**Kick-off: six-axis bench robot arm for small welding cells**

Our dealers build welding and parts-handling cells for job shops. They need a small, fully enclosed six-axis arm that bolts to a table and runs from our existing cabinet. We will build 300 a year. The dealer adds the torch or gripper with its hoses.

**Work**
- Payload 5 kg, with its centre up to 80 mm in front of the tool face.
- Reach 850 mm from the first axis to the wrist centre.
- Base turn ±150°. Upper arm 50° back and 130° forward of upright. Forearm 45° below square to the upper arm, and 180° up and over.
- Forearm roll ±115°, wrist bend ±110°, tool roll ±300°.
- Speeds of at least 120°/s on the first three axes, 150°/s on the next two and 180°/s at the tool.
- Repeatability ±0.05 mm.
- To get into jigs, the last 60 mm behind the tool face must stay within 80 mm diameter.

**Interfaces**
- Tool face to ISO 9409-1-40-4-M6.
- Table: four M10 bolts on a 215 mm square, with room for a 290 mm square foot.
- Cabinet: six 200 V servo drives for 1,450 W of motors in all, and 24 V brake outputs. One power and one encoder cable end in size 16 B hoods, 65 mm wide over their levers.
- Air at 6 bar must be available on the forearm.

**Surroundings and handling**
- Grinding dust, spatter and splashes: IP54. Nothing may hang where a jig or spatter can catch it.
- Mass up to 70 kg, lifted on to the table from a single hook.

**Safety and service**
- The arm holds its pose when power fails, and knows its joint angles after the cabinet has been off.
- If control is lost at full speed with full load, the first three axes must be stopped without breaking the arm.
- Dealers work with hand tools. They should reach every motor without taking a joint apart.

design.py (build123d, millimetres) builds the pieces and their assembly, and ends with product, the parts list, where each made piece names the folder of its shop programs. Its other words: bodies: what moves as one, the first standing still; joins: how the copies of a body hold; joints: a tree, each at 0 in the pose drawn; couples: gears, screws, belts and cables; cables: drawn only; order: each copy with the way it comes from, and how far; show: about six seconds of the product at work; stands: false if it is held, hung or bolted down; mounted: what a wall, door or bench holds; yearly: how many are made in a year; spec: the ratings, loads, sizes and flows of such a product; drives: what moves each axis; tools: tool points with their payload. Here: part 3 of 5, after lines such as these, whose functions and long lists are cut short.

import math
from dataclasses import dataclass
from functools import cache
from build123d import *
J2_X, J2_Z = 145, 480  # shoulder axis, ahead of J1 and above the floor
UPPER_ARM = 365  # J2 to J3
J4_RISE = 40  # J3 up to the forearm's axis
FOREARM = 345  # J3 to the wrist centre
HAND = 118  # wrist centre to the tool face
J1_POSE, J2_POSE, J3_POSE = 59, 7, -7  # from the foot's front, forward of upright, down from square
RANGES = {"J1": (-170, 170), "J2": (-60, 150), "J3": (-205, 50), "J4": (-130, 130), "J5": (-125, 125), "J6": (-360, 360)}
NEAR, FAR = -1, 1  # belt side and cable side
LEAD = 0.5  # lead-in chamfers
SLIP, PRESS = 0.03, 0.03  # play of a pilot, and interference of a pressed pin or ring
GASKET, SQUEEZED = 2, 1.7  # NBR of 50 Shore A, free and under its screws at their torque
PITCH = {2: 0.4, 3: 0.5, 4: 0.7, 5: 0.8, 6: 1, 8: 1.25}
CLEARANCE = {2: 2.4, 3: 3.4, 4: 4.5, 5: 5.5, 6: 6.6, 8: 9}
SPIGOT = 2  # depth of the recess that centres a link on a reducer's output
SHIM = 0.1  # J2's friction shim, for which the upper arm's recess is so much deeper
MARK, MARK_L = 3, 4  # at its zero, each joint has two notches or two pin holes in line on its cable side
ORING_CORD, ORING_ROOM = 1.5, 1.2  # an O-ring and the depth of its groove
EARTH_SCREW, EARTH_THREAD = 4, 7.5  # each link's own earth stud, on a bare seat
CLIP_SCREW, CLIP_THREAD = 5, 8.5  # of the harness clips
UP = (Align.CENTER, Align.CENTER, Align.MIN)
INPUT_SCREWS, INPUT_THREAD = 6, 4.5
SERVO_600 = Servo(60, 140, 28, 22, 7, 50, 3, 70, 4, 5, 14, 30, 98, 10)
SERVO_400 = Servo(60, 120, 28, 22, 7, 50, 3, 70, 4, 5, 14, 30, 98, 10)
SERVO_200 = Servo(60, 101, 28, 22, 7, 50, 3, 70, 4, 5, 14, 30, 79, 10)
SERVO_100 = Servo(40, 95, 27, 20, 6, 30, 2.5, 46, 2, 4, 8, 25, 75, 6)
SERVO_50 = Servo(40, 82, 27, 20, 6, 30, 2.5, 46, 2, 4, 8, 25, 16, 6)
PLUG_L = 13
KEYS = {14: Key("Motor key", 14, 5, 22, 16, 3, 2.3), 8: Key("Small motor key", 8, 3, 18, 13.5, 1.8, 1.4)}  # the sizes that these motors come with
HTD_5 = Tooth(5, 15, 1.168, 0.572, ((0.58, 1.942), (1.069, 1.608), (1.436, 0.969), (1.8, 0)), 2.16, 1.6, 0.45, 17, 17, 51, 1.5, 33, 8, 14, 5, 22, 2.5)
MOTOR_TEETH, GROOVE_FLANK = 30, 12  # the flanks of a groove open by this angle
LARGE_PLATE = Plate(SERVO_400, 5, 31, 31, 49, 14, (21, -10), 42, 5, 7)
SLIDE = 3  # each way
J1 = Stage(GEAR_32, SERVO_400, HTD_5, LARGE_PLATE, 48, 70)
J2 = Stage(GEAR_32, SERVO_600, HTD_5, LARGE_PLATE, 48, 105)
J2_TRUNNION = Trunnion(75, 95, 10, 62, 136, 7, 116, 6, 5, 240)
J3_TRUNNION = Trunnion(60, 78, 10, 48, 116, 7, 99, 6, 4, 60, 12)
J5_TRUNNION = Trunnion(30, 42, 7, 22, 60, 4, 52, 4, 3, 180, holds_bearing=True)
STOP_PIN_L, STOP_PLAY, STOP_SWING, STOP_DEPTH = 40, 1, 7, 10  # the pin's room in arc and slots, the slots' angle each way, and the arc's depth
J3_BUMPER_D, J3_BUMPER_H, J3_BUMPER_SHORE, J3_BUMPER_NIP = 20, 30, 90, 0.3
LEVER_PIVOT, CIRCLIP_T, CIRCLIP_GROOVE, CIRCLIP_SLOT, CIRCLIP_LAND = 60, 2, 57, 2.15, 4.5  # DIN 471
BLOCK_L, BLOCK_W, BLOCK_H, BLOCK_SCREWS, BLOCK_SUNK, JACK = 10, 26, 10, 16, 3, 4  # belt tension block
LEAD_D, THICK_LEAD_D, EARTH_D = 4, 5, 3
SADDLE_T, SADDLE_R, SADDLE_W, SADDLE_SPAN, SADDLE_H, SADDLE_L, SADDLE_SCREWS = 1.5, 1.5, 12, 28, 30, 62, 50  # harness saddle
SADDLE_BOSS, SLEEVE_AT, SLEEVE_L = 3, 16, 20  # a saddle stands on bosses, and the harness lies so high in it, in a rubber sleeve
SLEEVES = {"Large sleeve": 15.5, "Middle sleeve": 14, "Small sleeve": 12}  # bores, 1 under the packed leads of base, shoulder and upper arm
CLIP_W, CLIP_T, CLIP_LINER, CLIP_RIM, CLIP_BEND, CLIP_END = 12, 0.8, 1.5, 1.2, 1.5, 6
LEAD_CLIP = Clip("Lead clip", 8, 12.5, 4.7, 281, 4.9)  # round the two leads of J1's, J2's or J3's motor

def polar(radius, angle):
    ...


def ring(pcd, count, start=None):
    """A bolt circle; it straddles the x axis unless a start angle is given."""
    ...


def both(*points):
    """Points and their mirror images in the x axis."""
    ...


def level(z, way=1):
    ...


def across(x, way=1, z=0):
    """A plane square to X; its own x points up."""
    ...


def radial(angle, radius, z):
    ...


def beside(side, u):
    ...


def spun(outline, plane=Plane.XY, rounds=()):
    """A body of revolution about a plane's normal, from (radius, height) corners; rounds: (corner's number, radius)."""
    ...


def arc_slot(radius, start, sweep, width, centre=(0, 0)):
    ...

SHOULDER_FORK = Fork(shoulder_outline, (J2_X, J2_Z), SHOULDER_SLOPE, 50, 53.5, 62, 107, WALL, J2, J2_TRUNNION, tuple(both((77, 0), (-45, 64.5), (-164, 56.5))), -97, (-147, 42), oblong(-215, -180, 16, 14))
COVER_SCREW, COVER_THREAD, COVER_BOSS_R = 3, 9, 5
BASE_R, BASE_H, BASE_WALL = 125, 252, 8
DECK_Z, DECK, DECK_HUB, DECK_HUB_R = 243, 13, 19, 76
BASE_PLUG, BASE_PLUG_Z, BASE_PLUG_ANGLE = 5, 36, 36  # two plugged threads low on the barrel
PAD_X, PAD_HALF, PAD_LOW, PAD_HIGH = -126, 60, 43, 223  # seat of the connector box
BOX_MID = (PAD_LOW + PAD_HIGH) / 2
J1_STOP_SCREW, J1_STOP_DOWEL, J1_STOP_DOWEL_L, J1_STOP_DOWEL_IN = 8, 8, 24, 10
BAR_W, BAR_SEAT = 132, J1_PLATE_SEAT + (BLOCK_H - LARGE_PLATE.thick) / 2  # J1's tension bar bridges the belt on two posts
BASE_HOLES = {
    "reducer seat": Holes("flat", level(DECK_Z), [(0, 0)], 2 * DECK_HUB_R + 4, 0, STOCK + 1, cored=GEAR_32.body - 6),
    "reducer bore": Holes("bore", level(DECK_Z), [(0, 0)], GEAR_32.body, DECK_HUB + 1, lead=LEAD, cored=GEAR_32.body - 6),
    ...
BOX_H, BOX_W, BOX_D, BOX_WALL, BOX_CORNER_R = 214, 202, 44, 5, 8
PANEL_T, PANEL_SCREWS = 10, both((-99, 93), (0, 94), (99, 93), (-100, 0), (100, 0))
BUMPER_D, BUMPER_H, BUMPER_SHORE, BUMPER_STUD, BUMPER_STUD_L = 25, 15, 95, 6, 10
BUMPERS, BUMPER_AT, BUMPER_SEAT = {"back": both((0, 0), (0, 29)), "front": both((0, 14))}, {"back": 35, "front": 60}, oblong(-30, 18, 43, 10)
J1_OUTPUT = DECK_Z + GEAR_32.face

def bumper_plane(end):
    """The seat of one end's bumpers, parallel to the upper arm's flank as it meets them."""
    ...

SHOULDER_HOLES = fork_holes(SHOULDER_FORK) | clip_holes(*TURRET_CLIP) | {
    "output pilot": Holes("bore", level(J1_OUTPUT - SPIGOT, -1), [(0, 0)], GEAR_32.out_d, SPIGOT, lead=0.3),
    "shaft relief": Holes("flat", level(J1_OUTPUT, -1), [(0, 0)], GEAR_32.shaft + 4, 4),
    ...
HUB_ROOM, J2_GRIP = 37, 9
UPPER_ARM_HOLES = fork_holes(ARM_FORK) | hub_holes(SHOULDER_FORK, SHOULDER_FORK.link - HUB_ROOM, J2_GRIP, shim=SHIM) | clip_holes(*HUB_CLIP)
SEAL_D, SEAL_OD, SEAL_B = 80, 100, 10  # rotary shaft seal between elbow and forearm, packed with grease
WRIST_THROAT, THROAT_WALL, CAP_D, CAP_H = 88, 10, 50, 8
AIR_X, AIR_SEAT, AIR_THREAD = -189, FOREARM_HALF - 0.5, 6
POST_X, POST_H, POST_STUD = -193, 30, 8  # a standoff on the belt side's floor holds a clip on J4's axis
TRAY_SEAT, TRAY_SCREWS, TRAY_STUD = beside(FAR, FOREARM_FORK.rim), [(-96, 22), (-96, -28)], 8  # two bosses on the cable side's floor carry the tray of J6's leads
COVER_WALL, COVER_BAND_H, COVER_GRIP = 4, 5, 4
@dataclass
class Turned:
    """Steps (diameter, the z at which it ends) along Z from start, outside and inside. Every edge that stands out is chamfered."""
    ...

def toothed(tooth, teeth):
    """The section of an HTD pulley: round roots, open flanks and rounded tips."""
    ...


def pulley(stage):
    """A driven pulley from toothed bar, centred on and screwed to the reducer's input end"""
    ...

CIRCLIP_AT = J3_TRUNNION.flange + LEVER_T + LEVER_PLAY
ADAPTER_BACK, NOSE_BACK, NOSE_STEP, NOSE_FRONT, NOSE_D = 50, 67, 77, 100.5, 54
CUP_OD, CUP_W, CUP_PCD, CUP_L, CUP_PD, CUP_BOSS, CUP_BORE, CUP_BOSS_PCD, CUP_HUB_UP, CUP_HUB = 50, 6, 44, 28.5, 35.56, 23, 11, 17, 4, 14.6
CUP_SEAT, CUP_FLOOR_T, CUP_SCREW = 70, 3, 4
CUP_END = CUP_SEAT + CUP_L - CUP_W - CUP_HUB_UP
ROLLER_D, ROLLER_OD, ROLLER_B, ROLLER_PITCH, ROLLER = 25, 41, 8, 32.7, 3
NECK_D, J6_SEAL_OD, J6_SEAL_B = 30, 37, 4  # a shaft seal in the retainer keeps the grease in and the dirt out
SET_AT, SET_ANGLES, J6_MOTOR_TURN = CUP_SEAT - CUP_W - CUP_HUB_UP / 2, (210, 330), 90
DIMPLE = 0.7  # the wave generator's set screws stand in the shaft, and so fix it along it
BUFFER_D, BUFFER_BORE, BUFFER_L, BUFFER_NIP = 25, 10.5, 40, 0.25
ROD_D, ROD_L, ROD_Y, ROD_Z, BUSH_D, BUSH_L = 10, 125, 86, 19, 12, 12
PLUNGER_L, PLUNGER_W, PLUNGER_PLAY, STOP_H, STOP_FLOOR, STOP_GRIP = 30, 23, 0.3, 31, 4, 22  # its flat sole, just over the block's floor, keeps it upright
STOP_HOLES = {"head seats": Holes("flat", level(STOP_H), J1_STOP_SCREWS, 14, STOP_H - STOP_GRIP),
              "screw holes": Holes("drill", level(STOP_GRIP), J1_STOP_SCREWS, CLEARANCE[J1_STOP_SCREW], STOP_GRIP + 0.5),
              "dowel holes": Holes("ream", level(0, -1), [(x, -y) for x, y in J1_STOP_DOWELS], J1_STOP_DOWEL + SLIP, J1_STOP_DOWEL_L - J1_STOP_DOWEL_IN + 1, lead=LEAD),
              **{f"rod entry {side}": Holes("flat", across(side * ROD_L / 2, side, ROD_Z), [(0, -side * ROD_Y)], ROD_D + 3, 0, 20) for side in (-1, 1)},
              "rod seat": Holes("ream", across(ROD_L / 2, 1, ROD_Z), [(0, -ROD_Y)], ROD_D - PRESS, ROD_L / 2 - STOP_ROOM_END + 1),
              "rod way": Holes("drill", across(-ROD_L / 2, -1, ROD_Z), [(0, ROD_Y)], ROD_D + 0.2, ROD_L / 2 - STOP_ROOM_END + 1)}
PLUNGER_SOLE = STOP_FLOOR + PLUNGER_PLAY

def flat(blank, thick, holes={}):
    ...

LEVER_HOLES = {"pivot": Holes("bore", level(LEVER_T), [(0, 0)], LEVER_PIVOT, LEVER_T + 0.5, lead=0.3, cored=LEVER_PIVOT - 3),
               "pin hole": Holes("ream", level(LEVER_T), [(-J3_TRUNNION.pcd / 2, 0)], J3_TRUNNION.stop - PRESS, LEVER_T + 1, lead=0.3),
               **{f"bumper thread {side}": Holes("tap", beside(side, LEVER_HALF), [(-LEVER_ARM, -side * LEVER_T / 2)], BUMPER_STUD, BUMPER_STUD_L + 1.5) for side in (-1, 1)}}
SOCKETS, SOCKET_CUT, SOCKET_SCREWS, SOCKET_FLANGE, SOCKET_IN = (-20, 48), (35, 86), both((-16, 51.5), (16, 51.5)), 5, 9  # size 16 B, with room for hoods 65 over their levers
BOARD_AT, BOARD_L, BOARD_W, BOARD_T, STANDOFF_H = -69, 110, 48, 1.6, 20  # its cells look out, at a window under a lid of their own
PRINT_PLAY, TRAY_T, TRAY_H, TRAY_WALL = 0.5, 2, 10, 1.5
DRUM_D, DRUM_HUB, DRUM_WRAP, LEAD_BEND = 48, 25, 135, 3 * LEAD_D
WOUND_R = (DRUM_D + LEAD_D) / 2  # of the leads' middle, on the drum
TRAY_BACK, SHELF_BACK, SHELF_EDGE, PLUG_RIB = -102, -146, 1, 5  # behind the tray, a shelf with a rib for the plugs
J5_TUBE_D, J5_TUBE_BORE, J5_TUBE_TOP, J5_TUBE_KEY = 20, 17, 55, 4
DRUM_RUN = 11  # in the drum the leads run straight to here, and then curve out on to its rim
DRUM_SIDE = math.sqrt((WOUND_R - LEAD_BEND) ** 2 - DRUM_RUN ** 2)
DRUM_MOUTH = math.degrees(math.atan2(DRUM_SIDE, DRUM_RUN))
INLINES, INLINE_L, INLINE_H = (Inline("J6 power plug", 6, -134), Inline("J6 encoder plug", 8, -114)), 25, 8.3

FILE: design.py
def make_cable_drum():
    """The tray's seat is z = 0. It is keyed to the tube's end, and the lid keeps it on."""
    seat, low, top, side = J5_TUBE_TOP - TRAY_SEAT.origin.Y, TRAY_T + PRINT_PLAY, TRAY_T + TRAY_H - PRINT_PLAY, DRUM_SIDE - LEAD_BEND
    bore, socket, end = J5_TUBE_BORE / 2, (J5_TUBE_D + PRINT_PLAY) / 2, seat - J5_TUBE_KEY
    with BuildPart() as drum:
        add(spun([(socket + LEAD, end), (DRUM_HUB / 2, end), (DRUM_HUB / 2, low), (DRUM_D / 2, low), (DRUM_D / 2, top), (bore, top), (bore, seat), (socket, seat), (socket, end + LEAD)]))
        with Locations((0, bore, end + PRINT_PLAY)):
            Box(J5_TUBE_KEY, socket + 1 - bore, J5_TUBE_KEY, align=(Align.CENTER, Align.MIN, Align.MIN))
        with BuildSketch(level(low)):  # the leads' groove, with its mouth cut back
            with Locations((0, side)):
                Rectangle(DRUM_RUN, LEAD_D, align=(Align.MIN, Align.CENTER))
            add(arc_slot(LEAD_BEND, -90, 90 + DRUM_MOUTH, LEAD_D, (DRUM_RUN, DRUM_SIDE)))
            with Locations(polar(WOUND_R + 1, DRUM_MOUTH - 40)):
                Circle(LEAD_D)
        extrude(amount=TRAY_H, mode=Mode.SUBTRACT)
    return drum.part


# ---------------------------------------------------------------- bought pieces
CAP_HEADS = {2: (3.8, 1.5), 3: (5.5, 2.5), 4: (7, 3), 5: (8.5, 4), 8: (13, 6)}  # head, key
BUTTON_HEADS = {3: (5.7, 1.65, 2), 4: (7.6, 2.2, 2.5)}  # head, height, key


def socketed(outline, key, top, depth):
    with BuildPart() as screw:
        add(spun(outline))
        with BuildSketch(Plane.XY.offset(top)):
            RegularPolygon(key / 2, 6, major_radius=False)
        extrude(amount=-depth, mode=Mode.SUBTRACT)
    return screw.part


@cache
def cap_screw(d, length):
    (head, key), tip = CAP_HEADS[d], 0.12 * d
    return socketed([(0, -length), (d / 2 - tip, -length), (d / 2, tip - length), (d / 2, 0), (head / 2, 0), (head / 2, 0.9 * d), (0.45 * head, d), (0, d)], key, d, 0.55 * d)


@cache
def button_screw(d, length):
    (head, high, key), tip = BUTTON_HEADS[d], 0.12 * d
    return socketed([(0, -length), (d / 2 - tip, -length), (d / 2, tip - length), (d / 2, 0), (head / 2, 0), (head / 2, 0.15 * high), (0.43 * head, 0.55 * high), (0.27 * head, high), (0, high)], key, high, 0.6 * high)


@cache
def set_screw(d, length):
    return socketed([(0, -length), (0.35 * d, -length), (d / 2, 0.15 * d - length), (d / 2, 0), (0, 0)], d / 2, 0, length / 2)


def tube(bore, d, low, high, edge=0):
    if edge:
        return spun(Turned(low, [(d, high)], [(bore, high)], {}, edge).contour(False) + Turned(low, [(d, high)], [(bore, high)], {}, edge).contour(True)[::-1])
    return spun([(bore / 2, low), (d / 2, low), (d / 2, high), (bore / 2, high)])


WASHERS = {4: (9, 0.8), 5: (10, 1)}  # diameter, thickness


@cache
def washer_screw(d, length):
    """A cap screw whose conical lock washer is captive, drawn flat; the washer's face is z = 0."""
    washer_d, thick = WASHERS[d]
    with BuildPart() as screw:
        with Locations((0, 0, thick)):
            add(cap_screw(d, length))
        Cylinder(washer_d / 2, thick, align=UP)
    return screw.part


@cache
def dowel(d, length):
    return spun([(0, 0), (0.4 * d, 0), (d / 2, 0.1 * d), (d / 2, length - 0.1 * d), (0.4 * d, length), (0, length)])


NUT_H = 3.2


@cache
def make_lock_nut():
    with BuildPart() as nut:
        with BuildSketch():
            RegularPolygon(3.5, 6, major_radius=False, rotation=30)
            Circle(JACK / 2, mode=Mode.SUBTRACT)
        extrude(amount=NUT_H)
    return nut.part


@cache
def standoff(d, flats, height, stud):
    with BuildPart() as post:
        with BuildSketch():
            RegularPolygon(flats / 2, 6, major_radius=False)
        extrude(amount=height)
        Cylinder(d / 2, stud, align=(Align.CENTER, Align.CENTER, Align.MAX))
        with Locations((0, 0, height)):
            Hole(d / 2, stud)
    return post.part


BOARD_STANDOFF, TRAY_STANDOFF, CLIP_STANDOFF = (3, 5.5, STANDOFF_H, 6), (3, 5.5, TRAY_H, TRAY_STUD), (CLIP_SCREW, 8, POST_H, POST_STUD)


@cache
def make_reducer_housing(gear):
    front = gear.face - SPIGOT - 1
    with BuildPart() as case:
        add(spun([(gear.shaft / 2 + 0.45, -gear.depth), (gear.body / 2 - 0.8, -gear.depth), (gear.body / 2, 0.8 - gear.depth), (gear.body / 2, 0), (gear.od / 2, 0), (gear.od / 2, gear.flange), (gear.body / 2, gear.flange),
                  (gear.body / 2, front - 0.8), (gear.body / 2 - 0.8, front), (gear.out_d / 2 + 0.45, front), (gear.out_d / 2 + 0.45, 2), (gear.shaft / 2 + 0.45, 2)]))
        with Locations(*ring(gear.pcd, gear.count)):
            Cylinder(gear.screw / 2 + 0.25, gear.flange, align=UP, mode=Mode.SUBTRACT)
        add([tube(gear.body, gear.o_ring + 2 * ORING_CORD + 0.5, z, z + ORING_ROOM) for z in (0, gear.flange - ORING_ROOM)], mode=Mode.SUBTRACT)
        with Locations((0, 0, -gear.depth)):
            with PolarLocations(0.43 * gear.body, 6, start_angle=30):  # sunk screws of the input cover
                Cylinder(0.035 * gear.body, 4, mode=Mode.SUBTRACT)
    return case.part


@cache
def make_reducer_output(gear):
    bore, seal, r = gear.shaft / 2 + 0.45, gear.shaft / 2 + 2.5, gear.out_d / 2
    with BuildPart() as disc:
        add(spun([(bore, 2.3), (r, 2.3), (r, gear.face - 0.5), (r - 0.5, gear.face), (seal, gear.face), (seal, gear.face - 1), (bore, gear.face - 1)]))
        with Locations(*((x, y, gear.face) for x, y in ring(gear.out_pcd, gear.out_count))):
            Hole(gear.out_screw / 2, 1.5 * gear.out_screw)
        with Locations(*((x, y, gear.face) for x, y in gear.dowels)):
            Hole(gear.dowel_hole(in_link=False) / 2, gear.dowel_l / 2)
    return disc.part


@cache
def make_friction_shim():
    """It lies between J2's output and the upper arm."""
    gear = J2.gear
    with BuildSketch() as blank:
        Circle(gear.out_d / 2 - 1)
        Circle(gear.shaft / 2 + 3, mode=Mode.SUBTRACT)
        with Locations(*ring(gear.out_pcd, gear.out_count)):
            Circle(CLEARANCE[gear.out_screw] / 2, mode=Mode.SUBTRACT)
        with Locations(*gear.dowels):
            Circle(gear.dowel / 2 + 0.25, mode=Mode.SUBTRACT)
    return flat(blank.sketch, SHIM)


@cache
def make_reducer_input(gear):
    low, step, top = gear.in_end, -gear.depth - 0.4, gear.face + 1
    with BuildPart() as shaft:
        add(spun([(gear.bore / 2, low), (gear.in_d / 2 - 0.4, low), (gear.in_d / 2, low + 0.4), (gear.in_d / 2, step), (gear.shaft / 2, step), (gear.shaft / 2, top - 0.5), (gear.shaft / 2 - 0.5, top), (gear.bore / 2, top)]))
        with Locations(*((x, y, low) for x, y in ring(gear.in_pcd, INPUT_SCREWS, 0))):
            Cylinder(gear.in_screw / 2, INPUT_THREAD, align=UP, mode=Mode.SUBTRACT)
    return shaft.part


def servo_section(servo, notched=True):
    """Its square frame; the corners are notched for the heads of its screws."""
    with BuildSketch() as shape:
        Rectangle(servo.frame, servo.frame)
        Circle(0.675 * servo.frame, mode=Mode.INTERSECT)
        if notched:
            with Locations(*ring(servo.pcd + 14, 4, 45)):
                RectangleRounded(*[11 + CAP_HEADS[servo.screw][0]] * 2, 4, mode=Mode.SUBTRACT)
    return shape.sketch


def servo_levels(servo):
    """Where the stator and the brake end, and the diameter of the rotor's room."""
    return servo.brake + servo.encoder - servo.length, servo.encoder - servo.length, 0.55 * servo.frame

@cache
def make_motor_stator(servo):
    back, _, room = servo_levels(servo)
    with BuildPart() as stator:
        extrude(servo_section(servo, False), servo.flange, dir=(0, 0, -1))
        extrude(servo_section(servo), -back, dir=(0, 0, -1))
        Cylinder(servo.pilot / 2, servo.pilot_h, align=UP)
        with Locations(*servo.holes):
            Hole(CLEARANCE[servo.screw] / 2)
        add(tube(0, room, back + 6, -10), mode=Mode.SUBTRACT)
        Hole(servo.shaft / 2 + 0.05)
    return stator.part


@cache
def make_motor_rotor(servo):
    back, rear, room = servo_levels(servo)
    with BuildPart() as rotor:
        add(spun([(0, rear - 10), (servo.shaft / 2, rear - 10), (servo.shaft / 2, servo.shaft_l - 0.5), (servo.shaft / 2 - 0.5, servo.shaft_l), (0, servo.shaft_l)]))
        add(tube(0, room - 1, back + 6.3, -10.3))  # magnets
        add(tube(0, room + 3, back - 9, back - 6))  # brake disc
        add(tube(0, room, rear - 10, rear - 8.5))  # code disc
        add(KEYS[servo.shaft].seat * make_key(KEYS[servo.shaft]), mode=Mode.SUBTRACT)
        if servo is SERVO_50:
            add([radial(angle - J6_MOTOR_TURN, servo.shaft / 2, SET_AT - ADAPTER_BACK) * tube(0, 3.1, -DIMPLE, 1) for angle in SET_ANGLES], mode=Mode.SUBTRACT)
    return rotor.part


@cache
def make_motor_brake(servo):
    back, rear, room = servo_levels(servo)
    with BuildPart() as brake:
        extrude(level(rear) * servo_section(servo), servo.brake, dir=(0, 0, 1))
        add(tube(0, room + 4, back - 9.3, back - 5.7), mode=Mode.SUBTRACT)
        Hole(servo.shaft / 2 + 0.5, servo.length)
    return brake.part


@cache
def make_motor_encoder(servo):
    _, rear, room = servo_levels(servo)
    with BuildPart() as encoder:
        extrude(level(-servo.length) * servo_section(servo), servo.encoder, dir=(0, 0, 1))
        add(tube(0, room + 4, rear - 12, rear), mode=Mode.SUBTRACT)
    return encoder.part


def plug_offset(servo):
    return servo.plug / 2 + 1.5


@cache
def make_motor_plugs(servo):
    """The keyed power and encoder plugs in their sockets."""
    with BuildPart() as plugs:
        with BuildSketch(Plane((-servo.frame / 2, 0, -servo.plugs_at), x_dir=(0, 1, 0), z_dir=(-1, 0, 0))):
            RectangleRounded(4 * plug_offset(servo), PLUG_L + 3, 1)
        extrude(amount=1.5)
        with BuildSketch(Plane((-servo.frame / 2, 0, -servo.plugs_at), x_dir=(0, 1, 0), z_dir=(-1, 0, 0))):
            with GridLocations(2 * plug_offset(servo), 0, 2, 1):
                RectangleRounded(servo.plug + 1, PLUG_L, 2)
        extrude(amount=servo.plug)
    return plugs.part


@cache
def make_key(key):
    with BuildPart() as bar:
        with BuildSketch():
            SlotOverall(key.length, key.w)
        extrude(amount=key.w)
    return bar.part


def keyway(key, top):
    """Cuts it through the hub that is being built."""
    Box(key.shaft / 2 + key.hub, key.w, top, align=(Align.MIN, Align.CENTER, Align.MIN), mode=Mode.SUBTRACT)


def set_screw_starts(tooth):
    """Angle and inner end of a motor pulley's set screws; one bears on the key."""
    key = KEYS[tooth.bore]
    return (0, tooth.bore / 2 + key.w - key.sunk), (90, tooth.bore / 2)


@cache
def make_motor_pulley(tooth):
    top = tooth.hub + 2 * tooth.rim + tooth.face
    with BuildPart() as wheel:
        with BuildSketch(Plane.XY.offset(tooth.hub + tooth.rim)):
            add(toothed(tooth, MOTOR_TEETH))
        extrude(amount=tooth.face)
        add([tube(0, tooth.hub_d, 0, tooth.hub), tube(0, tooth.rim_d, tooth.hub, tooth.hub + tooth.rim), tube(0, tooth.rim_d, top - tooth.rim, top)])
        Hole(tooth.bore / 2)
        keyway(KEYS[tooth.bore], top)
        add([radial(angle, 0, tooth.hub / 2) * tube(0, tooth.set_screw + 0.06, 0, tooth.hub_d) for angle, _ in set_screw_starts(tooth)], mode=Mode.SUBTRACT)
    return wheel.part


@cache
def make_pulley_set_screws(tooth):
    length = tooth.set_screw + 1
    with BuildPart() as screws:
        add([radial(angle, start + length, tooth.hub / 2) * set_screw(tooth.set_screw, length) for angle, start in set_screw_starts(tooth)])
    return screws.part


def make_belt(stage):
    """The motor's pulley is at the origin, and the driven one on +x."""
    tooth, c = stage.tooth, stage.centres
    r1, r2 = tooth.radius(MOTOR_TEETH), tooth.radius(stage.teeth)
    a = math.asin((r2 - r1) / c)
    first, run, length = r1 * (math.pi / 2 - a), c * math.cos(a), stage.belt_teeth * tooth.pitch

    def point(s, h):  # s along the pitch line from behind the motor's pulley, h outside it
        s = (s + length / 2) % length - length / 2
        side, s = math.copysign(1, s), abs(s)
        on = min(max(s - first, 0), run)
        turn = min(s, first) / r1 + max(s - first - run, 0) / r2
        x, r = (c, r2) if s > first + run else (0, r1)
        on *= not x
        return x - (r + h) * math.cos(turn) + on * math.cos(a), side * ((r + h) * math.sin(turn) + on * math.sin(a))

    half = [(u, -tooth.land - depth) for u, depth in tooth.half]
    inside = [point(k * tooth.pitch + u, h) for k in range(stage.belt_teeth) for u, h in [(-u, h) for u, h in half[::-1]] + half]
    with BuildPart() as belt:
        with BuildSketch():
            with BuildLine():
                ThreePointArc(point(-first, tooth.back), point(0, tooth.back), point(first, tooth.back))
                Line(point(first, tooth.back), point(first + run, tooth.back))
                ThreePointArc(point(first + run, tooth.back), (c + r2 + tooth.back, 0), point(-first - run, tooth.back))
                Line(point(-first - run, tooth.back), point(-first, tooth.back))
            make_face()
            Polygon(*inside[::-1], align=None, mode=Mode.SUBTRACT)
        extrude(amount=tooth.belt / 2, both=True)
    return belt.part


def make_bearing_outer(pin):
    mid, ball = (pin.d + pin.od) / 4, (pin.od - pin.d) / 7
    with BuildPart() as outer:
        add(tube(2 * mid + ball, pin.od, 0, pin.b, 0.4))
        with Locations((0, 0, pin.b / 2)):
            Torus(mid, ball + 0.03, mode=Mode.SUBTRACT)
    return outer.part


def make_bearing_inner(pin):
    mid, ball = (pin.d + pin.od) / 4, (pin.od - pin.d) / 7
    with BuildPart() as inner:
        add(tube(pin.d, 2 * mid - ball, 0, pin.b, 0.4))
        with Locations((0, 0, pin.b / 2)):
            Torus(mid, ball)
    return inner.part


def make_roller_outer():
    p, h, c = ROLLER_PITCH / 2 + 0.25, ROLLER * 0.707, ROLLER_B / 2
    return spun([(p, 0), (ROLLER_OD / 2 - 0.4, 0), (ROLLER_OD / 2, 0.4), (ROLLER_OD / 2, ROLLER_B - 0.4), (ROLLER_OD / 2 - 0.4, ROLLER_B), (p, ROLLER_B), (p, c + h), (p + h, c), (p, c - h)])


def make_roller_inner():
    p, h, c = ROLLER_PITCH / 2, ROLLER * 0.707, ROLLER_B / 2
    return spun([(ROLLER_D / 2, 0.4), (ROLLER_D / 2 + 0.4, 0), (p - 0.25, 0), (p - 0.25, c - h), (p, c - h), (p + h, c), (p, c + h), (p - 0.25, c + h), (p - 0.25, ROLLER_B), (ROLLER_D / 2 + 0.4, ROLLER_B), (ROLLER_D / 2, ROLLER_B - 0.4)])


def make_circular_spline():
    with BuildPart() as spline:
        add(tube(1.002 * CUP_PD, CUP_OD, CUP_SEAT - CUP_W, CUP_SEAT, 0.3))
        with Locations(*ring(CUP_PCD, 6, 0)):
            Hole(1.75, HAND)
    return spline.part


def make_flexspline():
    r, t, b = 0.4965 * CUP_PD, 0.012 * CUP_PD, CUP_BOSS / 2
    with BuildPart() as cup:
        add(spun([(CUP_BORE / 2, CUP_END), (b, CUP_END), (b, CUP_END - t / 2), (r - 4 * t, CUP_END - t / 2), (r - t / 2, CUP_END - 4 * t), (r - t / 2, CUP_SEAT + t), (r, CUP_SEAT), (r, CUP_SEAT - CUP_W),
                  (r - 1.5 * t, CUP_SEAT - CUP_W), (r - 1.5 * t, CUP_END - 4.5 * t), (r - 4.5 * t, CUP_END - 1.5 * t), (b, CUP_END - 1.5 * t), (b, CUP_END - CUP_FLOOR_T), (CUP_BORE / 2, CUP_END - CUP_FLOOR_T)]))
        with Locations(*ring(CUP_BOSS_PCD, 6, 0)):
            Hole(CLEARANCE[CUP_SCREW] / 2, HAND)
    return cup.part


def make_wave_generator():
    ball, mid, back = 0.07 * CUP_PD, 0.41 * CUP_PD, CUP_SEAT - CUP_W
    with BuildPart() as plug:
        add(tube(SERVO_50.shaft, 0.95 * CUP_PD, back + 0.3, CUP_SEAT))
        add(tube(2 * mid - 0.8 * ball, 2 * mid + 0.8 * ball, back, back + CUP_W / 2), mode=Mode.SUBTRACT)  # gap between the races
        add(tube(SERVO_50.shaft, CUP_HUB, back - CUP_HUB_UP, CUP_SEAT))
        add([radial(angle, 0, SET_AT) * tube(0, 3, 0, CUP_HUB) for angle in SET_ANGLES], mode=Mode.SUBTRACT)
        with Locations(Rot(0, 0, J6_MOTOR_TURN)):
            keyway(KEYS[SERVO_50.shaft], CUP_SEAT)
    return plug.part


def make_o_ring(bore):
    with BuildPart() as seal:
        Torus((bore + ORING_CORD) / 2, ORING_CORD / 2)
    return seal.part


def make_shaft_seal():
    """Its lip looks out, against dust and splashes."""
    r, big = SEAL_D / 2, SEAL_OD / 2
    return spun([(big - 0.5, 0), (big, 0.5), (big, SEAL_B), (big - 2, SEAL_B), (big - 2, 2), (r + 3.5, 2), (r + 3, SEAL_B - 1), (r + 1, SEAL_B - 1), (r - 0.2, SEAL_B - 2.5), (r + 1.5, SEAL_B - 5), (r + 1.5, 0)])


def make_j6_shaft_seal():
    """Its main lip looks in at the grease, and its dust lip out."""
    r, big, b = NECK_D / 2, J6_SEAL_OD / 2, J6_SEAL_B
    return spun([(big - 0.3, 0), (big, 0.3), (big, b), (r + 0.8, b), (r - 0.1, b - 0.2), (r + 1, b - 1.2), (r - 0.2, 1), (r + 0.6, 0.3), (r + 1.2, 0.5), (r + 1.8, b - 1), (big - 1, b - 1), (big - 1, 0)])


def make_wear_sleeve(bore, d, length):
    return spun([(bore / 2, 0), (d / 2 - 0.3, 0), (d / 2, 1), (d / 2, length), (bore / 2, length)])


@cache
def make_bumper(d, height):
    return spun([(0, -BUMPER_STUD_L), (BUMPER_STUD / 2, -BUMPER_STUD_L), (BUMPER_STUD / 2, 0), (d / 2, 0), (d / 2, height), (0, height)], rounds=[(4, 2)])


def make_buffer():
    return tube(BUFFER_BORE, BUFFER_D, 0, BUFFER_L, 0.5)


def make_bush():
    return tube(ROD_D + SLIP, BUSH_D, 0, BUSH_L, 0.3)


def make_circlip():
    """Drawn sprung into its groove, with its gap toward +x."""
    bore, back, neck, lug, gap = CIRCLIP_GROOVE / 2, 5.8, 3, 7.4, 6
    with BuildPart() as clip:
        with BuildSketch():
            with Locations(((neck - back) / 2, 0)):
                Circle(bore + (back + neck) / 2)
            with Locations((bore + lug, 0)):
                RectangleRounded(2 * lug, gap + 10, 2, align=(Align.MAX, Align.CENTER))
            Circle(bore, mode=Mode.SUBTRACT)
            Rectangle(2 * bore, gap, align=(Align.MIN, Align.CENTER), mode=Mode.SUBTRACT)
            with Locations(*both((bore + lug / 2, gap / 2 + 2.5))):
                Circle(1.25, mode=Mode.SUBTRACT)
        extrude(amount=CIRCLIP_T)
    return clip.part


def make_end_cap():
    """It shuts the hole through which the key reaches J4's output screws."""
    r = CAP_D / 2 + 0.45
    return spun([(0, 0), (r, 0), (r, 1 - CAP_H), (r - 1, -CAP_H), (r - 2.5, -CAP_H), (r - 2.5, -2), (0, -2)])


@cache
def make_sleeve(bore):
    """It opens at its slit to go round the harness; its flanges hold it in the saddle, which squeezes its waist."""
    waist, flange, land, end = SADDLE_SPAN / 2 + 0.3, SLEEVE_AT - 0.5, SADDLE_W / 2 + 0.3, SLEEVE_L / 2
    half = [(waist, land), (flange, land), (flange, end), (bore / 2 + 1, end), (bore / 2, end - 1)]
    with BuildPart() as sleeve:
        add(spun(half + [(r, -z) for r, z in half[::-1]]))
        Box(SLEEVE_AT, 0.5, SLEEVE_L, align=(Align.MAX, Align.CENTER, Align.CENTER), mode=Mode.SUBTRACT)
    return sleeve.part


@cache
def make_clip_band(clip):
    """Its screw is at the origin, and the bundle runs along y on the -x side."""
    loop, bend, upper = clip.height - CLIP_T / 2, CLIP_BEND + CLIP_T / 2, 1.5 * CLIP_T + 0.02
    fall = math.degrees(math.asin((clip.height - upper - bend) / (loop + bend)))
    knee = polar(loop + bend, fall)[0] - clip.reach
    with BuildPart() as band:
        with BuildLine(Plane.XZ) as path:
            Line((CLIP_END, CLIP_T / 2), (-clip.reach, CLIP_T / 2))
            CenterArc((-clip.reach, clip.height), loop, -90, -270 - fall)
            CenterArc((knee, upper + bend), bend, 180 - fall, 90 + fall)
            Line((knee, upper), (CLIP_END, upper))
        with BuildSketch(across(CLIP_END, -1, CLIP_T / 2)):
            Rectangle(CLIP_T, CLIP_W)
        sweep(path=path.line)
        Cylinder(CLIP_SCREW / 2 + 0.15, 10, mode=Mode.SUBTRACT)
        fillet(band.edges().filter_by(Axis.Z).group_by(Axis.X)[-1], 0.4 * CLIP_W)
    return band.part


@cache
def make_clip_liner(clip):
    with BuildPart() as liner:
        with BuildSketch(Plane.YZ.offset(-clip.reach)) as channel:  # it grips the band's edges
            with Locations((0, CLIP_LINER / 2)):
                Rectangle(CLIP_W + 2 * CLIP_RIM, 2 * CLIP_T + CLIP_LINER)
            Rectangle(CLIP_W, CLIP_T, align=(Align.CENTER, Align.MIN), mode=Mode.SUBTRACT)
            Rectangle(CLIP_W - 4, 2 * CLIP_T, mode=Mode.SUBTRACT)
        extrude(amount=clip.run)
        revolve(channel.sketch, Axis((-clip.reach, 0, clip.height), (0, 1, 0)), clip.arc)
        split(bisect_by=Plane.XY)  # the screw presses its lips flat
    return liner.part


TIE_W, TIE_T, TIE_AT = 3.6, 1.2, 29  # the tie lies so far behind the motor's face


def make_inline_plug(plug):
    """Both housings, mated along y. The panel ears of the wrist's half straddle the tray's rib, and the latch looks up."""
    with BuildPart() as pair:
        Box(plug.width, INLINE_L, INLINE_H, align=UP)
        with Locations(*((0, PLUG_RIB + side * (TRAY_T + 2) / 2, 2) for side in (-1, 1))):
            Box(plug.width + 4, 1.5, INLINE_H - 4, align=UP)
        with BuildSketch(Plane.YZ.offset(-1.7)):
            Polygon((-11, INLINE_H + 1.6), (-7, INLINE_H + 1.6), (-7, INLINE_H), (-1, INLINE_H), (0, INLINE_H + 1.5), (-2, INLINE_H + 2.7), (-11, INLINE_H + 2.7), align=None)
        extrude(amount=3.4)
    return pair.part


def make_cable_tie():
    """It binds J6's two leads to the motor, behind their plugs."""
    half, flat_half = SERVO_50.frame / 2, 12.3
    corners = [(half, flat_half), (flat_half, half), (-flat_half, half), (-half, flat_half), (-half - 4, plug_offset(SERVO_50) + 1)]
    with BuildSketch() as inside:
        Polygon(*corners, *[(x, -y) for x, y in corners[::-1]], align=None)
    with BuildPart() as tie:
        with BuildSketch():
            offset(inside.sketch, TIE_T)
            add(inside.sketch, mode=Mode.SUBTRACT)
        extrude(amount=TIE_W / 2, both=True)
        with Locations((0, half, 0)):
            Box(6.4, 4.6, 6.2, align=(Align.CENTER, Align.MIN, Align.CENTER))
    return tie.part


AIR_STUD, AIR_BARB, AIR_BEND_R, AIR_BEND = 7, 18, 20, 65


@cache
def make_air_elbow():
    with BuildPart() as elbow:
        add([tube(0, AIR_THREAD, -AIR_STUD, 0), tube(0, 3.4, -AIR_BARB, 0)])
        with BuildSketch():
            RegularPolygon(8, 6, major_radius=False)
        extrude(amount=4)
        with BuildLine(Plane.XZ) as way:
            arc = CenterArc((AIR_BEND_R, 4), AIR_BEND_R, 180, -AIR_BEND)
        mouth = Plane(way.wire() @ 1, z_dir=way.wire() % 1)
        with BuildSketch(Plane.XY.offset(4)):
            Circle(7)
        revolve(axis=Axis((AIR_BEND_R, 0, 4), (0, 1, 0)), revolution_arc=AIR_BEND)
        add(spun([(0, 0), (7.5, 0), (8.5, 1), (8.5, 8), (7.5, 9), (5, 9), (5, 11), (0, 11)], mouth))
        add([tube(0, 2.4, -AIR_BARB, 4), mouth * tube(0, 4, 0, 11)], mode=Mode.SUBTRACT)
        with BuildSketch(Plane.XY.offset(4)):
            Circle(1.2)
        revolve(axis=Axis((AIR_BEND_R, 0, 4), (0, 1, 0)), revolution_arc=AIR_BEND, mode=Mode.SUBTRACT)
    return elbow.part


AIR_PORT, AIR_PORT_L, AIR_PORT_H = 5, 5, 7  # thread for the dealer's fitting, its depth, and the port's height


@cache
def make_air_port():
    with BuildPart() as port:
        add([tube(0, AIR_THREAD, -AIR_STUD, 0), tube(0, 3.4, -AIR_BARB, 0)])
        with BuildSketch():
            RegularPolygon(5, 6, major_radius=False)
        extrude(amount=AIR_PORT_H)
        add([tube(0, 2.4, -AIR_BARB, AIR_PORT_H), tube(0, AIR_PORT, AIR_PORT_H - AIR_PORT_L, AIR_PORT_H)], mode=Mode.SUBTRACT)
    return port.part


@cache
def make_socket():
    w, l = SOCKET_CUT
    with BuildPart() as socket:
        with BuildSketch():
            RectangleRounded(43, 113, 4)
            with Locations(*SOCKET_SCREWS):
                Circle(CLEARANCE[4] / 2, mode=Mode.SUBTRACT)
        extrude(amount=SOCKET_FLANGE)
        with BuildSketch():
            RectangleRounded(43, 93, 5)
        extrude(amount=27)
        with BuildSketch():
            RectangleRounded(w - 1, l - 2, 2)
        extrude(amount=-SOCKET_IN - PANEL_T)
        with BuildSketch(Plane.XY.offset(27)):
            RectangleRounded(w + 1, l, 3)
            with GridLocations(6.5, 7, 4, 10):
                Circle(0.8, mode=Mode.SUBTRACT)
            with Locations((w / 2, 20)):
                Rectangle(4, 4, mode=Mode.SUBTRACT)
        extrude(amount=-12, mode=Mode.SUBTRACT)
        with Locations((0, -22, 18), (0, 22, 18)):
            Cylinder(3, 53, rotation=(0, 90, 0))
    return socket.part


LUG_T, LUG_L = 0.8, 16


@cache
def make_earth_lug():
    with BuildPart() as lug:
        add(tube(4.3, 8, 0, LUG_T))
        with Locations((3, 0, 0)):
            Box(LUG_L - 3, 4, LUG_T, align=(Align.MIN, Align.CENTER, Align.MIN))
        with Locations((LUG_L - 4, 0, 2.5)):
            Cylinder(2.3, 8, rotation=(0, 90, 0))
    return lug.part


BASE_AT = Rot(0, 0, -J1_POSE)
SHOULDER_AT = Location()
ARM_AT = Pos(J2_X, 0, J2_Z) * Rot(0, J2_POSE, 0)
ELBOW_AT = ARM_AT * Pos(0, 0, UPPER_ARM) * Rot(0, J3_POSE, 0)
WRIST_AT = ELBOW_AT * Pos(FOREARM, 0, J4_RISE)
J6_AT = WRIST_AT * across(0).location
BOX_AT = BASE_AT * across(PAD_X, -1, BOX_MID).location
PANEL_AT = BOX_AT * Pos(0, 0, BOX_D + SQUEEZED)
FLIP = Rot(180, 0, 0)

AT, BODIES, PIECES = {}, {"base": []}, {}


def stand(name, body, places, entry):
    """Lists copies of a piece on a body, and returns their names."""
    places = places if isinstance(places, list) else [places]
    names = [f"{name}-{len(AT.setdefault(name, [])) + k + 1}" for k in range(len(places))]
    AT[name] += places
    BODIES.setdefault(body, []).extend(names)
    PIECES[name] = entry
    return names


def made(name, body, places, material, finish):
    return stand(name, body, places, {"folder": name.lower().replace(" ", "_"), "material": material, "finish": finish})


def bought(name, body, places, sold_as, material, finish, grams, **more):
    return stand(name, body, places, {"bought": sold_as, "material": material, "finish": finish, "grams": grams, **more})


def standard(name, body, places, sold_as, finish="blackened steel"):
    return stand(name, body, places, {"bought": sold_as, "finish": finish})


def way(at, direction=(0, 0, 1)):
    return [round(v, 5) for v in (at * Pos(*direction)).position - at.position]


def spot(at, *point):
    return [round(v, 3) for v in (at * Pos(*point)).position]


def put(names, at, travel, direction=(0, 0, 1)):
    return {"put": names, "from": way(at, direction), "travel": travel}


SCREWS = {}


def screws(name, body, places, d, length, button=False, finish="blackened steel"):
    """Lists screws, and returns the step that drives them."""
    SCREWS[name] = button_screw if button else cap_screw, d, length
    return put(standard(name, body, places, f"{'ISO7380' if button else 'ISO4762'} M{d}x{length}", finish), places[0], length + 2)


def washer_screws(name, body, places, d, length, finish="blackened steel"):
    SCREWS[name] = washer_screw, d, length
    sold_as, shank = f"socket head cap screw M{d} x {length} with captive lock washer, DIN 6900", thread(d, (0, 0, 0), (0, 0, WASHERS[d][1] - length), True)
    return put(bought(name, body, places, sold_as, "alloy steel", finish, round(d * d * length / 100, 1), threads=[shank]), places[0], length + 2)


def hardened_pin(name, body, at, d, length):
    return bought(name, body, at, f"hardened dowel pin ISO 8734 {d} x {length}", "bearing steel 100Cr6", "ground steel", round(d * d * length / 162, 1))


def screw(name):
    shape, d, length = SCREWS[name]
    return shape(d, length)


def over(at, holes, lift=0):
    return [at * place for place in holes.places(lift)]


def thread(d, start, end, male=False):
    return {"male": male, "d": d, "pitch": PITCH[d], "from": [round(v, 3) for v in start], "to": [round(v, 3) for v in end]}


CAST, WHITE, BAR, STEEL = "aluminium A356", "#ececea paint", "aluminium 6061-T6", "mild steel S235"
JOINS, JOINTS, COUPLES, DRIVES, MOTORS = [], [], [], [], {}
LINKS = ["base", "shoulder", "upper arm", "elbow", "forearm", "wrist", "flange"]
REDUCERS = {  # as sold; grams of housing, output and input; ratio
    "J1": ("strain wave reducer, hollow unit 32, 80 to 1, 118 N m, bore 36", 3060, 900, 400, 80),
    "J2": ("strain wave reducer, hollow unit 32, high torque, 100 to 1, 178 N m, bore 36", 3060, 900, 400, 100),
    "J3": ("strain wave reducer, hollow unit 25, 100 to 1, 67 N m, bore 29", 1428, 420, 200, 100),
    "J4": ("strain wave reducer, hollow unit 17, 80 to 1, 22 N m, bore 19", 680, 200, 120, 80),
    "J5": ("strain wave reducer, flat unit 17 with crossed roller bearing, 100 to 1, 16 N m", 380, 160, 80, 100)}
SERVOS = {SERVO_600: (600, 1.91, 2000), SERVO_400: (400, 1.27, 1600), SERVO_200: (200, 0.64, 1200), SERVO_100: (100, 0.32, 650), SERVO_50: (50, 0.16, 520)}  # watts, N m, grams
# N m at the joint, rated and peak: motor x ratio x 0.65, or the reducer's rating or the drive's current limit if that is less; degrees a second
RATINGS = {"J1": (105, 300, 145), "J2": (178, 333, 133), "J3": (62, 137, 140), "J4": (22, 43, 172), "J5": (16, 37, 172), "J6": (7.8, 23, 210)}
POSE = {"J1": J1_POSE, "J2": J2_POSE, "J3": J3_POSE, "J4": 0, "J5": 0, "J6": 0}


# Ranges are the controller's. J1 to J3 have buffered stops just past them; J4 to J6 have none.
def hinge(name, on, moves, at, **more):
    JOINTS.append({"name": name, "type": "hinge", "on": on, "moves": moves, "at": spot(at, 0, 0, 0), "axis": way(at), **more})


def links(axis):
    return LINKS[int(axis[1]) - 1], LINKS[int(axis[1])]


def motor(axis, servo, at):
    """A servo motor and the axis that it drives. Returns its five parts."""
    watts, torque, grams = SERVOS[servo]
    sold_as = f"AC servo motor {watts} W 200 V, {torque} N m, {servo.frame} frame, with keyway, shaft seal, 24 V brake and 17-bit absolute encoder"
    shares = (("stator", "aluminium", "dark grey paint", 0.52), ("rotor", "steel", "bright steel", 0.2), ("brake", "steel", "grey steel", 0.21), ("encoder", "PBT-GF30", "black plastic", 0.06), ("plugs", "PA6", "black plastic", 0.01))
    parts = [bought(f"{axis} motor {part}", f"{axis} rotor" if part == "rotor" else links(axis)[0], at, sold_as, material, finish, round(grams * share))[0] for part, material, finish, share in shares]
    hinge(f"{axis} rotor", links(axis)[0], f"{axis} rotor", at)
    rated, peak, speed = RATINGS[axis]
    DRIVES.append({"joint": axis, "by": parts[:2], "rated": rated, "peak": peak, "speed": speed, "brake": True})
    MOTORS[axis] = servo, at
    return parts


def motor_key(axis):
    """The step that lays a key into a motor's shaft."""
    servo, at = MOTORS[axis]
    key = KEYS[servo.shaft]
    sold_as = f"parallel key DIN 6885 A {key.w} x {key.w} x {key.length}"
    return put(bought(key.name, f"{axis} rotor", at * key.seat, sold_as, "steel C45", "bright steel", round(key.w ** 2 * key.length / 135, 1)), at * key.seat, 8)


def o_ring(name, body, at, bore):
    return standard(name, body, at, f"ORING {bore}x{ORING_CORD}", "black rubber")


def output_dowels(axis, gear, output, holder):
    """The step that presses a joint's two dowels into the reducer's output or into the link."""
    pins = hardened_pin(f"{axis} dowel", links(axis)[1], [output * Pos(*p, gear.face - gear.dowel_l / 2) for p in gear.dowels], gear.dowel, gear.dowel_l)
    JOINS.extend([pin, holder, "press"] for pin in pins)
    return put(pins, output if gear.holds_dowels else output * FLIP, 20)


def belt_drive(axis, stage, seat, output, pulley_name, hung, flange_screw):
    """Reducer, pulleys, belt and motor of one axis. seat: the reducer's place, with the motor toward its -x.
    hung: the reducer lies on its flange and the motor's shaft points toward it.
    Returns the steps for the reducer, for its pulley and for the motor."""
    gear, servo, tooth, plate = stage.gear, stage.servo, stage.tooth, stage.plate
    (fixed, moving), (sold_as, *grams, ratio) = links(axis), REDUCERS[axis]
    shaft, rotor, inward = f"{axis} input", f"{axis} rotor", Location() if hung else FLIP
    phase = Rot(0, 0, 180 / stage.teeth * (stage.belt_teeth % 2))
    wheel_at = seat * phase * Pos(0, 0, -gear.depth - tooth.gap) * FLIP
    belt_at = seat * Pos(-stage.centres, 0, -stage.belt_level)
    plate_at = belt_at * inward * Pos(0, 0, -tooth.reach)
    motor_at = plate_at * Rot(0, 0, 180 * hung)
    hinge(axis, fixed, moving, seat, range=[end - POSE[axis] for end in RANGES[axis]])
    hinge(shaft, fixed, shaft, seat)

    unit = [*bought(f"{axis} reducer housing", fixed, seat, sold_as, "alloy steel", "grey steel", grams[0]),
            *bought(f"{axis} reducer output", moving, output, sold_as, "bearing steel", "bright steel", grams[1],
                    threads=[thread(gear.out_screw, (*p, gear.face), (*p, gear.face - 1.5 * gear.out_screw)) for p in ring(gear.out_pcd, gear.out_count)]),
            *bought(f"{axis} reducer input", shaft, seat * phase, sold_as, "alloy steel", "bright steel", grams[2],
                    threads=[thread(gear.in_screw, (*p, gear.in_end), (*p, gear.in_end + INPUT_THREAD)) for p in ring(gear.in_pcd, INPUT_SCREWS, 0)])]
    heads = [seat * Pos(*p, gear.flange * hung) * inward for p in ring(gear.pcd, gear.count)]
    bench = [{"put": unit}]
    if gear.holds_dowels:
        bench.append(output_dowels(axis, gear, output, unit[1]))
    if axis == "J2":
        shim = bought("J2 friction shim", moving, output * Pos(0, 0, gear.face), "diamond-coated friction shim 95 x 50 x 0.1, with 14 holes", "steel", "grey steel", 4)
        bench.append(put(shim, output, 20))
    if axis != "J4":  # that one lies behind the shaft seal
        groove = seat * Pos(0, 0, ORING_ROOM / 2 if hung else gear.flange - ORING_ROOM / 2)
        bench.append(put(o_ring(f"{axis} reducer O-ring", fixed, groove, gear.o_ring), seat * inward * FLIP, 50))
    reducer_steps = [{"group": f"{axis} reducer", "steps": bench}, put([f"@{axis} reducer"], seat * inward, 100), screws(f"{axis} reducer screw", fixed, heads, gear.screw, flange_screw)]

    wheel, web = made(pulley_name, shaft, wheel_at, BAR, "aluminium"), pulley(stage).inside[1][1]
    pulley_steps = [put(wheel, wheel_at, 30), screws(f"{axis} pulley screw", shaft, [wheel_at * Pos(*p, web) for p in ring(gear.in_pcd, INPUT_SCREWS, 0)], gear.in_screw, 10 if tooth is HTD_5 else 8)]

    large = plate is LARGE_PLATE
    bench = [{"put": motor(axis, servo, motor_at)},
             put(made("Large motor plate" if large else "Small motor plate", fixed, plate_at, STEEL, "zinc steel"), plate_at, 40),
             screws(f"{axis} motor screw", fixed, [motor_at * Pos(*p, -servo.flange) * FLIP for p in servo.holes], servo.screw, servo.flange + plate.thick), motor_key(axis)]
    pinion_at = motor_at * Pos(0, 0, tooth.reach - tooth.hub - tooth.rim - tooth.face / 2)
    sold_as = f"timing pulley HTD {tooth.pitch}M, {MOTOR_TEETH} teeth, {tooth.belt} mm belt, bore {tooth.bore}, keyway"
    ends = lambda angle, a, b: ((*polar(a, angle), tooth.hub / 2), (*polar(b, angle), tooth.hub / 2))
    pinion = [*bought(f"{axis} motor pulley", rotor, pinion_at, sold_as, "aluminium 6061", "aluminium", 95 if large else 24, threads=[thread(tooth.set_screw, *ends(a, r, tooth.hub_d / 2)) for a, r in set_screw_starts(tooth)]),
              *bought(f"{axis} pulley set screws", rotor, pinion_at, sold_as, "steel 45H", "black steel", 1.5 if large else 0.7, threads=[thread(tooth.set_screw, *ends(a, r, r + tooth.set_screw + 1), True) for a, r in set_screw_starts(tooth)])]
    bench.append(put(pinion, pinion_at, 40))

    clamps = [plate_at * (Pos(*p) * FLIP if hung else Pos(*p, plate.thick)) for p in plate.slots]
    length = stage.belt_teeth * tooth.pitch
    belt = bought(f"{axis} belt", fixed, belt_at, f"timing belt round-tooth {tooth.pitch} mm, {tooth.belt} wide, endless, {length} long, {stage.belt_teeth} teeth", "rubber", "black rubber", round(length * tooth.belt * tooth.pitch / 1500))
    bench.append({"put": belt, "in_place": "wound"})  # it goes in on the motor's pulley, and over the unflanged one with the plate slid in
    motor_steps = [{"group": f"{axis} motor", "steps": bench}, put([f"@{axis} motor"], seat * FLIP, 220),
                   washer_screws(f"{axis} plate screw", fixed, clamps, plate.screw, 16 if large else 12)]
    COUPLES.extend([{"follows": shaft, "drive": axis, "ratio": -ratio, "between": [unit[2], unit[1]], "unit": True},
                    {"follows": rotor, "drive": shaft, "between": [pinion[0], wheel[0]], "belt": belt[0]}])
    return reducer_steps, pulley_steps, motor_steps


def covered(name, gasket, body, at, cover):
    """The steps that close a cover on its gasket."""
    return [put(made(gasket, body, at * Pos(0, 0, (SQUEEZED - GASKET) / 2), "rubber NBR", "light grey rubber"), at, 40),
            put(made(name, body, at * Pos(0, 0, SQUEEZED), CAST, WHITE), at, 40),
            screws("Cover screw", body, [at * Pos(*p, SQUEEZED + COVER_GRIP) for p in cover.screws], COVER_SCREW, 12, finish="stainless steel")]


def tensioner(axis, name, at, seats, screw_name, d, length):
    """The steps that fit a block whose jack screw pushes a motor plate."""
    body, jack_at = links(axis)[0], at * across(BLOCK_L / 2, 1, BLOCK_H / 2).location
    jack = screws("Jack screw", body, [jack_at * Pos(0, 0, 20 - BLOCK_L - SLIDE)], JACK, 20)
    bench = [{"put": made(name, body, at, STEEL, "zinc steel")}, put(standard("Lock nut", body, jack_at, f"ISO4032 M{JACK}", "zinc steel"), jack_at, 10), jack]
    moves = [(0, 0, 20), (15, 0, 0), (0, 0, 200)] if axis == "J1" else [(0, 0, 40)]  # J1's bar goes round its motor's plugs
    return [{"group": f"{axis} tensioner", "steps": bench}, {"put": [f"@{axis} tensioner"], "path": [way(at, move) for move in moves]}, screws(screw_name, body, seats, d, length)]


LUGS = {}


def earth_stud(name, body, at, *turns):
    """The steps that screw the earth wire's lugs, turned by these angles, to a bare seat."""
    LUGS[name] = [at * Pos(0, 0, k * LUG_T) * Rot(0, 0, turn) for k, turn in enumerate(turns)]
    steps = [put(bought("Earth lug", body, place, "ring terminal M4, 1.5 mm2", "copper", "tin", 1), at, 10) for place in LUGS[name]]
    return [*steps, washer_screws("Earth screw", body, [at * Pos(0, 0, len(turns) * LUG_T)], EARTH_SCREW, 8, "zinc steel")]


def p_clip(clip, body, at):
    """Lists a clip; returns its band and liner, and the step that screws it down."""
    sold_as = f"cushioned loop clamp DIN 3016, {clip.d} x {CLIP_W}, for M{CLIP_SCREW}"
    parts = [*bought(f"{clip.name} band", body, at, sold_as, "zinc steel", "zinc steel", clip.grams), *bought(f"{clip.name} liner", body, at, sold_as, "rubber", "black rubber", 1, flexible=True)]
    return parts, washer_screws("Clip screw", body, [at * Pos(0, 0, 2 * CLIP_T)], CLIP_SCREW, 10, "zinc steel")


def standoffs(name, body, places, d, flats, height, stud):
    return bought(name, body, places, f"hexagon standoff M{d} x {height}, male and female", "brass", "brass", round(flats ** 2 * height / 135),
                  threads=[thread(d, (0, 0, 0), (0, 0, -stud), True), thread(d, (0, 0, height), (0, 0, height - stud))])


def harness_clamp(body, at, name):
    """The steps that grip the harness in a rubber sleeve under a saddle."""
    saddle = made("Harness saddle", body, at, "stainless steel 304", "stainless steel")
    sleeve = bought(name, body, at * across(0, 1, SLEEVE_AT).location, f"split cable clamp sleeve {SLEEVES[name]} x {SADDLE_SPAN} x {SLEEVE_L}, nbr", "rubber", "black rubber", 10)
    JOINS.append([sleeve[0], saddle[0], "press"])
    return [{"group": f"clamp of {saddle[0]}", "steps": [{"put": saddle}, put(sleeve, at * FLIP, 35)]}, put([f"@clamp of {saddle[0]}"], at, 60),
            screws("Saddle screw", body, [at * Pos(*p, SADDLE_T) for p in both((0, SADDLE_SCREWS / 2))], 3, 6)]


BEARINGS = {J2_TRUNNION: (6815, 75, 65), J3_TRUNNION: (6812, 58, 48), J5_TRUNNION: (6806, 12, 13)}  # number, grams of the rings


def bumpers(name, body, places, d, height, shore):
    return bought(name, body, places, f"polyurethane stop bumper {d} x {height}, {shore} Shore A, stud M{BUMPER_STUD} x {BUMPER_STUD_L}", "polyurethane rubber", "light grey rubber",
                  round(d * d * height / 1000 + 6), threads=[thread(BUMPER_STUD, (0, 0, 0), (0, 0, -BUMPER_STUD_L), True)])


def stop_lever(body, far):
    """The steps that put J3's stop lever, with its pin and bumpers, on the trunnion. It comes off the same way, with the joint left whole."""
    pin, at = J3_TRUNNION, far * Pos(0, 0, J3_TRUNNION.flange)
    lever = made("J3 stop lever", body, at, "steel C45", "blackened steel")
    stop = hardened_pin("J3 stop pin", body, over(at, LEVER_HOLES["pin hole"], -STOP_PIN_L), pin.stop, STOP_PIN_L)
    JOINS.append([stop[0], lever[0], "press"])
    seats = [over(at, LEVER_HOLES[f"bumper thread {side}"])[0] for side in (-1, 1)]
    bench = [{"put": lever}, put(stop, at, 45), *[put(bumpers("J3 bumper", body, seat, J3_BUMPER_D, J3_BUMPER_H, J3_BUMPER_SHORE), seat, 15) for seat in seats]]
    sold_as = f"shaft circlip DIN 471 {LEVER_PIVOT} x {CIRCLIP_T}, groove {CIRCLIP_GROOVE} x {CIRCLIP_SLOT}"
    circlip = bought("Lever circlip", body, far * Pos(0, 0, CIRCLIP_AT), sold_as, "spring steel", "blackened spring steel", 13, flexible=True)
    return [{"group": "J3 stop", "steps": bench}, put(["@J3 stop"], at, 70), put(circlip, at, 20)]


def fork_joint(axis, fork, at, holes, link, link_at, grip, pulley_name, lengths, inside=()):
    """The steps that hang a link in a fork, and give it its drive and its bearing. The link goes between the cheeks first,
    with room on both sides; then reducer and trunnion come in along the axis. inside: what is fitted before the trunnion.
    lengths: of the reducer's flange screws, its output screws and the trunnion's screws."""
    stage, pin, (fixed, moving), back = fork.stage, fork.trunnion, links(axis), fork.floor + fork.stage.gear.flange
    seat, far = at * fork.plane(NEAR, back).location * FLIP, at * fork.plane(FAR, fork.floor).location
    output, steps = link_at * beside(FAR, -back).location, []
    reducer, wheel, drive = belt_drive(axis, stage, seat, output, pulley_name, False, lengths[0])
    if not stage.gear.holds_dowels:
        steps.append({"group": moving, "steps": [{"put": link}, output_dowels(axis, stage.gear, output, link[0])]})
        link = [f"@{moving}"]
    heads = [link_at * beside(FAR, grip + SPIGOT - fork.link).location * Pos(*p) for p in ring(stage.gear.out_pcd, stage.gear.out_count)]
    steps += [put(link, seat, 300, (1, 0, 0)), *reducer, screws(f"{axis} output screw", moving, heads, stage.gear.out_screw, lengths[1]), *inside]

    number, *grams = BEARINGS[pin]
    sold_as, rings_at = f"sealed ball bearing {number}-2RS, {pin.d} x {pin.od} x {pin.b}", far * Pos(0, 0, fork.link - fork.floor - pin.sunk)
    rings = [*bought(f"{axis} bearing outer ring", moving, rings_at, sold_as, "bearing steel", "ground steel", grams[0]), *bought(f"{axis} bearing inner ring", fixed, rings_at, sold_as, "bearing steel", "ground steel", grams[1])]
    spigot = made(f"{axis} trunnion", fixed, far, "steel C45", "blackened steel")
    if pin.holds_bearing:
        JOINS.append([rings[1], spigot[0], "press"])
        steps += [{"group": f"{axis} trunnion", "steps": [{"put": spigot}, put(rings, far * FLIP, 20)]}, put([f"@{axis} trunnion"], far, 80)]
    else:
        JOINS.append([rings[0], BODIES[moving][0], "press"])
        steps += [put(rings, far, 80), put(spigot, far, 80)]
    steps += [screws(f"{axis} trunnion screw", fixed, over(at, holes["trunnion screws"], pin.flange), pin.screw, lengths[2]),
              put(standard("Zero plug", fixed, over(at, holes["zero pin"], pin.flange), f"ISO4026 M{MARK + 1}x4", "stainless steel"), far, 8)]
    if pin.stop:
        steps += stop_lever(fixed, far)

    block_at = at * fork.plane(NEAR, fork.motor_seat - BLOCK_SUNK).location * Pos(stage.block_at, 0, 0)
    steps += [*wheel, *drive, *tensioner(axis, "Tension block", block_at, over(at, holes["tension block screws"], BLOCK_H), "Tension block screw", 3, 16),
              *earth_stud(fixed, fixed, over(at, holes["earth stud"])[0], *((180, -90) if fork.saddle else (0,)))]
    if fork.saddle:
        steps += harness_clamp(fixed, far * Pos(fork.saddle, 0, fork.stand), "Middle sleeve" if axis == "J2" else "Small sleeve")
    return steps

def air_port(body, at):
    threads = [thread(AIR_THREAD, (0, 0, 0), (0, 0, -AIR_STUD), True), thread(AIR_PORT, (0, 0, AIR_PORT_H), (0, 0, AIR_PORT_H - AIR_PORT_L))]
    return put(bought("Air port", body, at, "air port M6 with barb for 4 mm tube, and M5 inside thread", "brass", "brass", 6, threads=threads), at, 20)


def air_elbow(body, at):
    return put(bought("Air elbow", body, at, "push-in air elbow M6 with barb, for 4 mm tube", "PBT-GF30", "#ececea plastic", 14, threads=[thread(AIR_THREAD, (0, 0, 0), (0, 0, -AIR_STUD), True)]), at, 20)


base, shoulder = made("Base", "base", BASE_AT, CAST, WHITE), made("Shoulder", "shoulder", SHOULDER_AT, CAST, WHITE)
upper_arm, elbow = made("Upper arm", "upper arm", ARM_AT, CAST, WHITE), made("Elbow housing", "elbow", ELBOW_AT, CAST, WHITE)
forearm, wrist = made("Forearm", "forearm", WRIST_AT, CAST, WHITE), made("Wrist housing", "wrist", WRIST_AT, BAR, WHITE)

# J1
J1_SEAT, J1_OUT = BASE_AT * Pos(0, 0, DECK_Z) * Rot(0, 0, 180), Pos(0, 0, J1_OUTPUT)
reducer, wheel, drive = belt_drive("J1", J1, J1_SEAT, Pos(0, 0, DECK_Z), "Large pulley", True, 20)
j1_tube = made("J1 cable tube", "shoulder", J1_OUT, BAR, "aluminium")
STOP_AT = BASE_AT * Pos(0, 0, DECK_Z)
ROD_AT = STOP_AT * Pos(0, ROD_Y, 0) * across(0, 1, ROD_Z).location
ROD_ENDS = ROD_AT, ROD_AT * FLIP
buffers = bought("J1 stop buffer", "base", [end * Pos(0, 0, (PLUNGER_L - BUFFER_NIP) / 2) for end in ROD_ENDS],
                 f"hollow polyurethane spring ISO 10069, {BUFFER_D} x {BUFFER_BORE} x {BUFFER_L}, 95 Shore A", "polyurethane rubber", "red rubber", 19)
bushes = bought("J1 stop bush", "base", [end * Pos(0, 0, PLUNGER_L / 2 - BUSH_L) for end in ROD_ENDS], f"wrapped composite bush {ROD_D} x {BUSH_D} x {BUSH_L}", "steel, lined with bronze and PTFE", "tin", 3)
rod = bought("J1 stop rod", "base", ROD_AT * Pos(0, 0, -ROD_L / 2), f"hardened and ground shaft {ROD_D} h6 x {ROD_L}", "bearing steel 100Cr6", "ground steel", 77)
stop_dowels = hardened_pin("J1 stop dowel", "base", over(BASE_AT, BASE_HOLES["stop block dowels"], -J1_STOP_DOWEL_IN), J1_STOP_DOWEL, J1_STOP_DOWEL_L)
stop_block = made("J1 stop block", "base", STOP_AT, "steel C45", "zinc steel")
plunger = made("J1 stop plunger", "base", STOP_AT * Pos(0, ROD_Y, PLUNGER_SOLE), "alloy steel 42CrMo4", "zinc steel")
j2_bumpers = [put(bumpers("J2 bumper", "shoulder", over(SHOULDER_AT, SHOULDER_HOLES[f"{end} bumpers"]), BUMPER_D, BUMPER_H, BUMPER_SHORE), bumper_plane(end).location, 20) for end in BUMPER_AT]
JOINS += [[j1_tube[0], shoulder[0], "glue"], [rod[0], stop_block[0], "press"], *([bush, plunger[0], "press"] for bush in bushes), *([pin, base[0], "press"] for pin in stop_dowels)]
ORDER = [{"put": base}, *reducer, *wheel, *drive,
         *tensioner("J1", "J1 tension bar", BASE_AT * Pos(-J1.block_at, 0, BAR_SEAT) * Rot(0, 180, 0), over(BASE_AT, BASE_HOLES["tension bar screws"], BLOCK_H), "Tension bar screw", 4, 20),
         *earth_stud("base", "base", over(BASE_AT, BASE_HOLES["earth stud"])[0], -90, 0),
         *[put(standard("Base plug", "base", at, f"ISO4026 M{BASE_PLUG}x6", "stainless steel"), at, 10) for at in (BASE_AT * radial(side * BASE_PLUG_ANGLE, BASE_R - 0.5, BASE_PLUG_Z).location for side in (-1, 1))],
         {"group": "J1 plunger", "steps": [{"put": plunger}, *[put([bush], end, 20) for bush, end in zip(bushes, ROD_ENDS)]]},
         {"group": "J1 stop", "steps": [{"put": stop_block}, put(["@J1 plunger"], STOP_AT, 40), put(buffers, STOP_AT, 40), put(rod, ROD_ENDS[1], 150)]},
         put(stop_dowels, STOP_AT, 20),
         put(["@J1 stop"], STOP_AT, 40), screws("J1 stop screw", "base", over(STOP_AT, STOP_HOLES["screw holes"]), J1_STOP_SCREW, 35),
         {"group": "shoulder", "steps": [{"put": shoulder}, put(j1_tube, FLIP, 60), *j2_bumpers]}, put(["@shoulder"], J1_OUT, 130),
         screws("J1 output screw", "shoulder", over(SHOULDER_AT, SHOULDER_HOLES["screw seats"]), 5, 16)]

# J2, J3 and J4
LEAD_CLIPS_AT = {"J2": over(SHOULDER_AT, SHOULDER_HOLES["clip screw"])[0] * Rot(0, 0, 90), "J3": over(ARM_AT, UPPER_ARM_HOLES["clip screw"])[0]}
clip, clip_screw = p_clip(LEAD_CLIP, "shoulder", LEAD_CLIPS_AT["J2"])
ORDER += [put(clip, LEAD_CLIPS_AT["J2"], 150), clip_screw]
clip, clip_screw = p_clip(LEAD_CLIP, "upper arm", LEAD_CLIPS_AT["J3"])
ORDER += fork_joint("J2", SHOULDER_FORK, SHOULDER_AT, SHOULDER_HOLES, upper_arm, ARM_AT, J2_GRIP, "Large pulley", (20, 16, 16), [put(clip, LEAD_CLIPS_AT["J3"], 150), clip_screw])
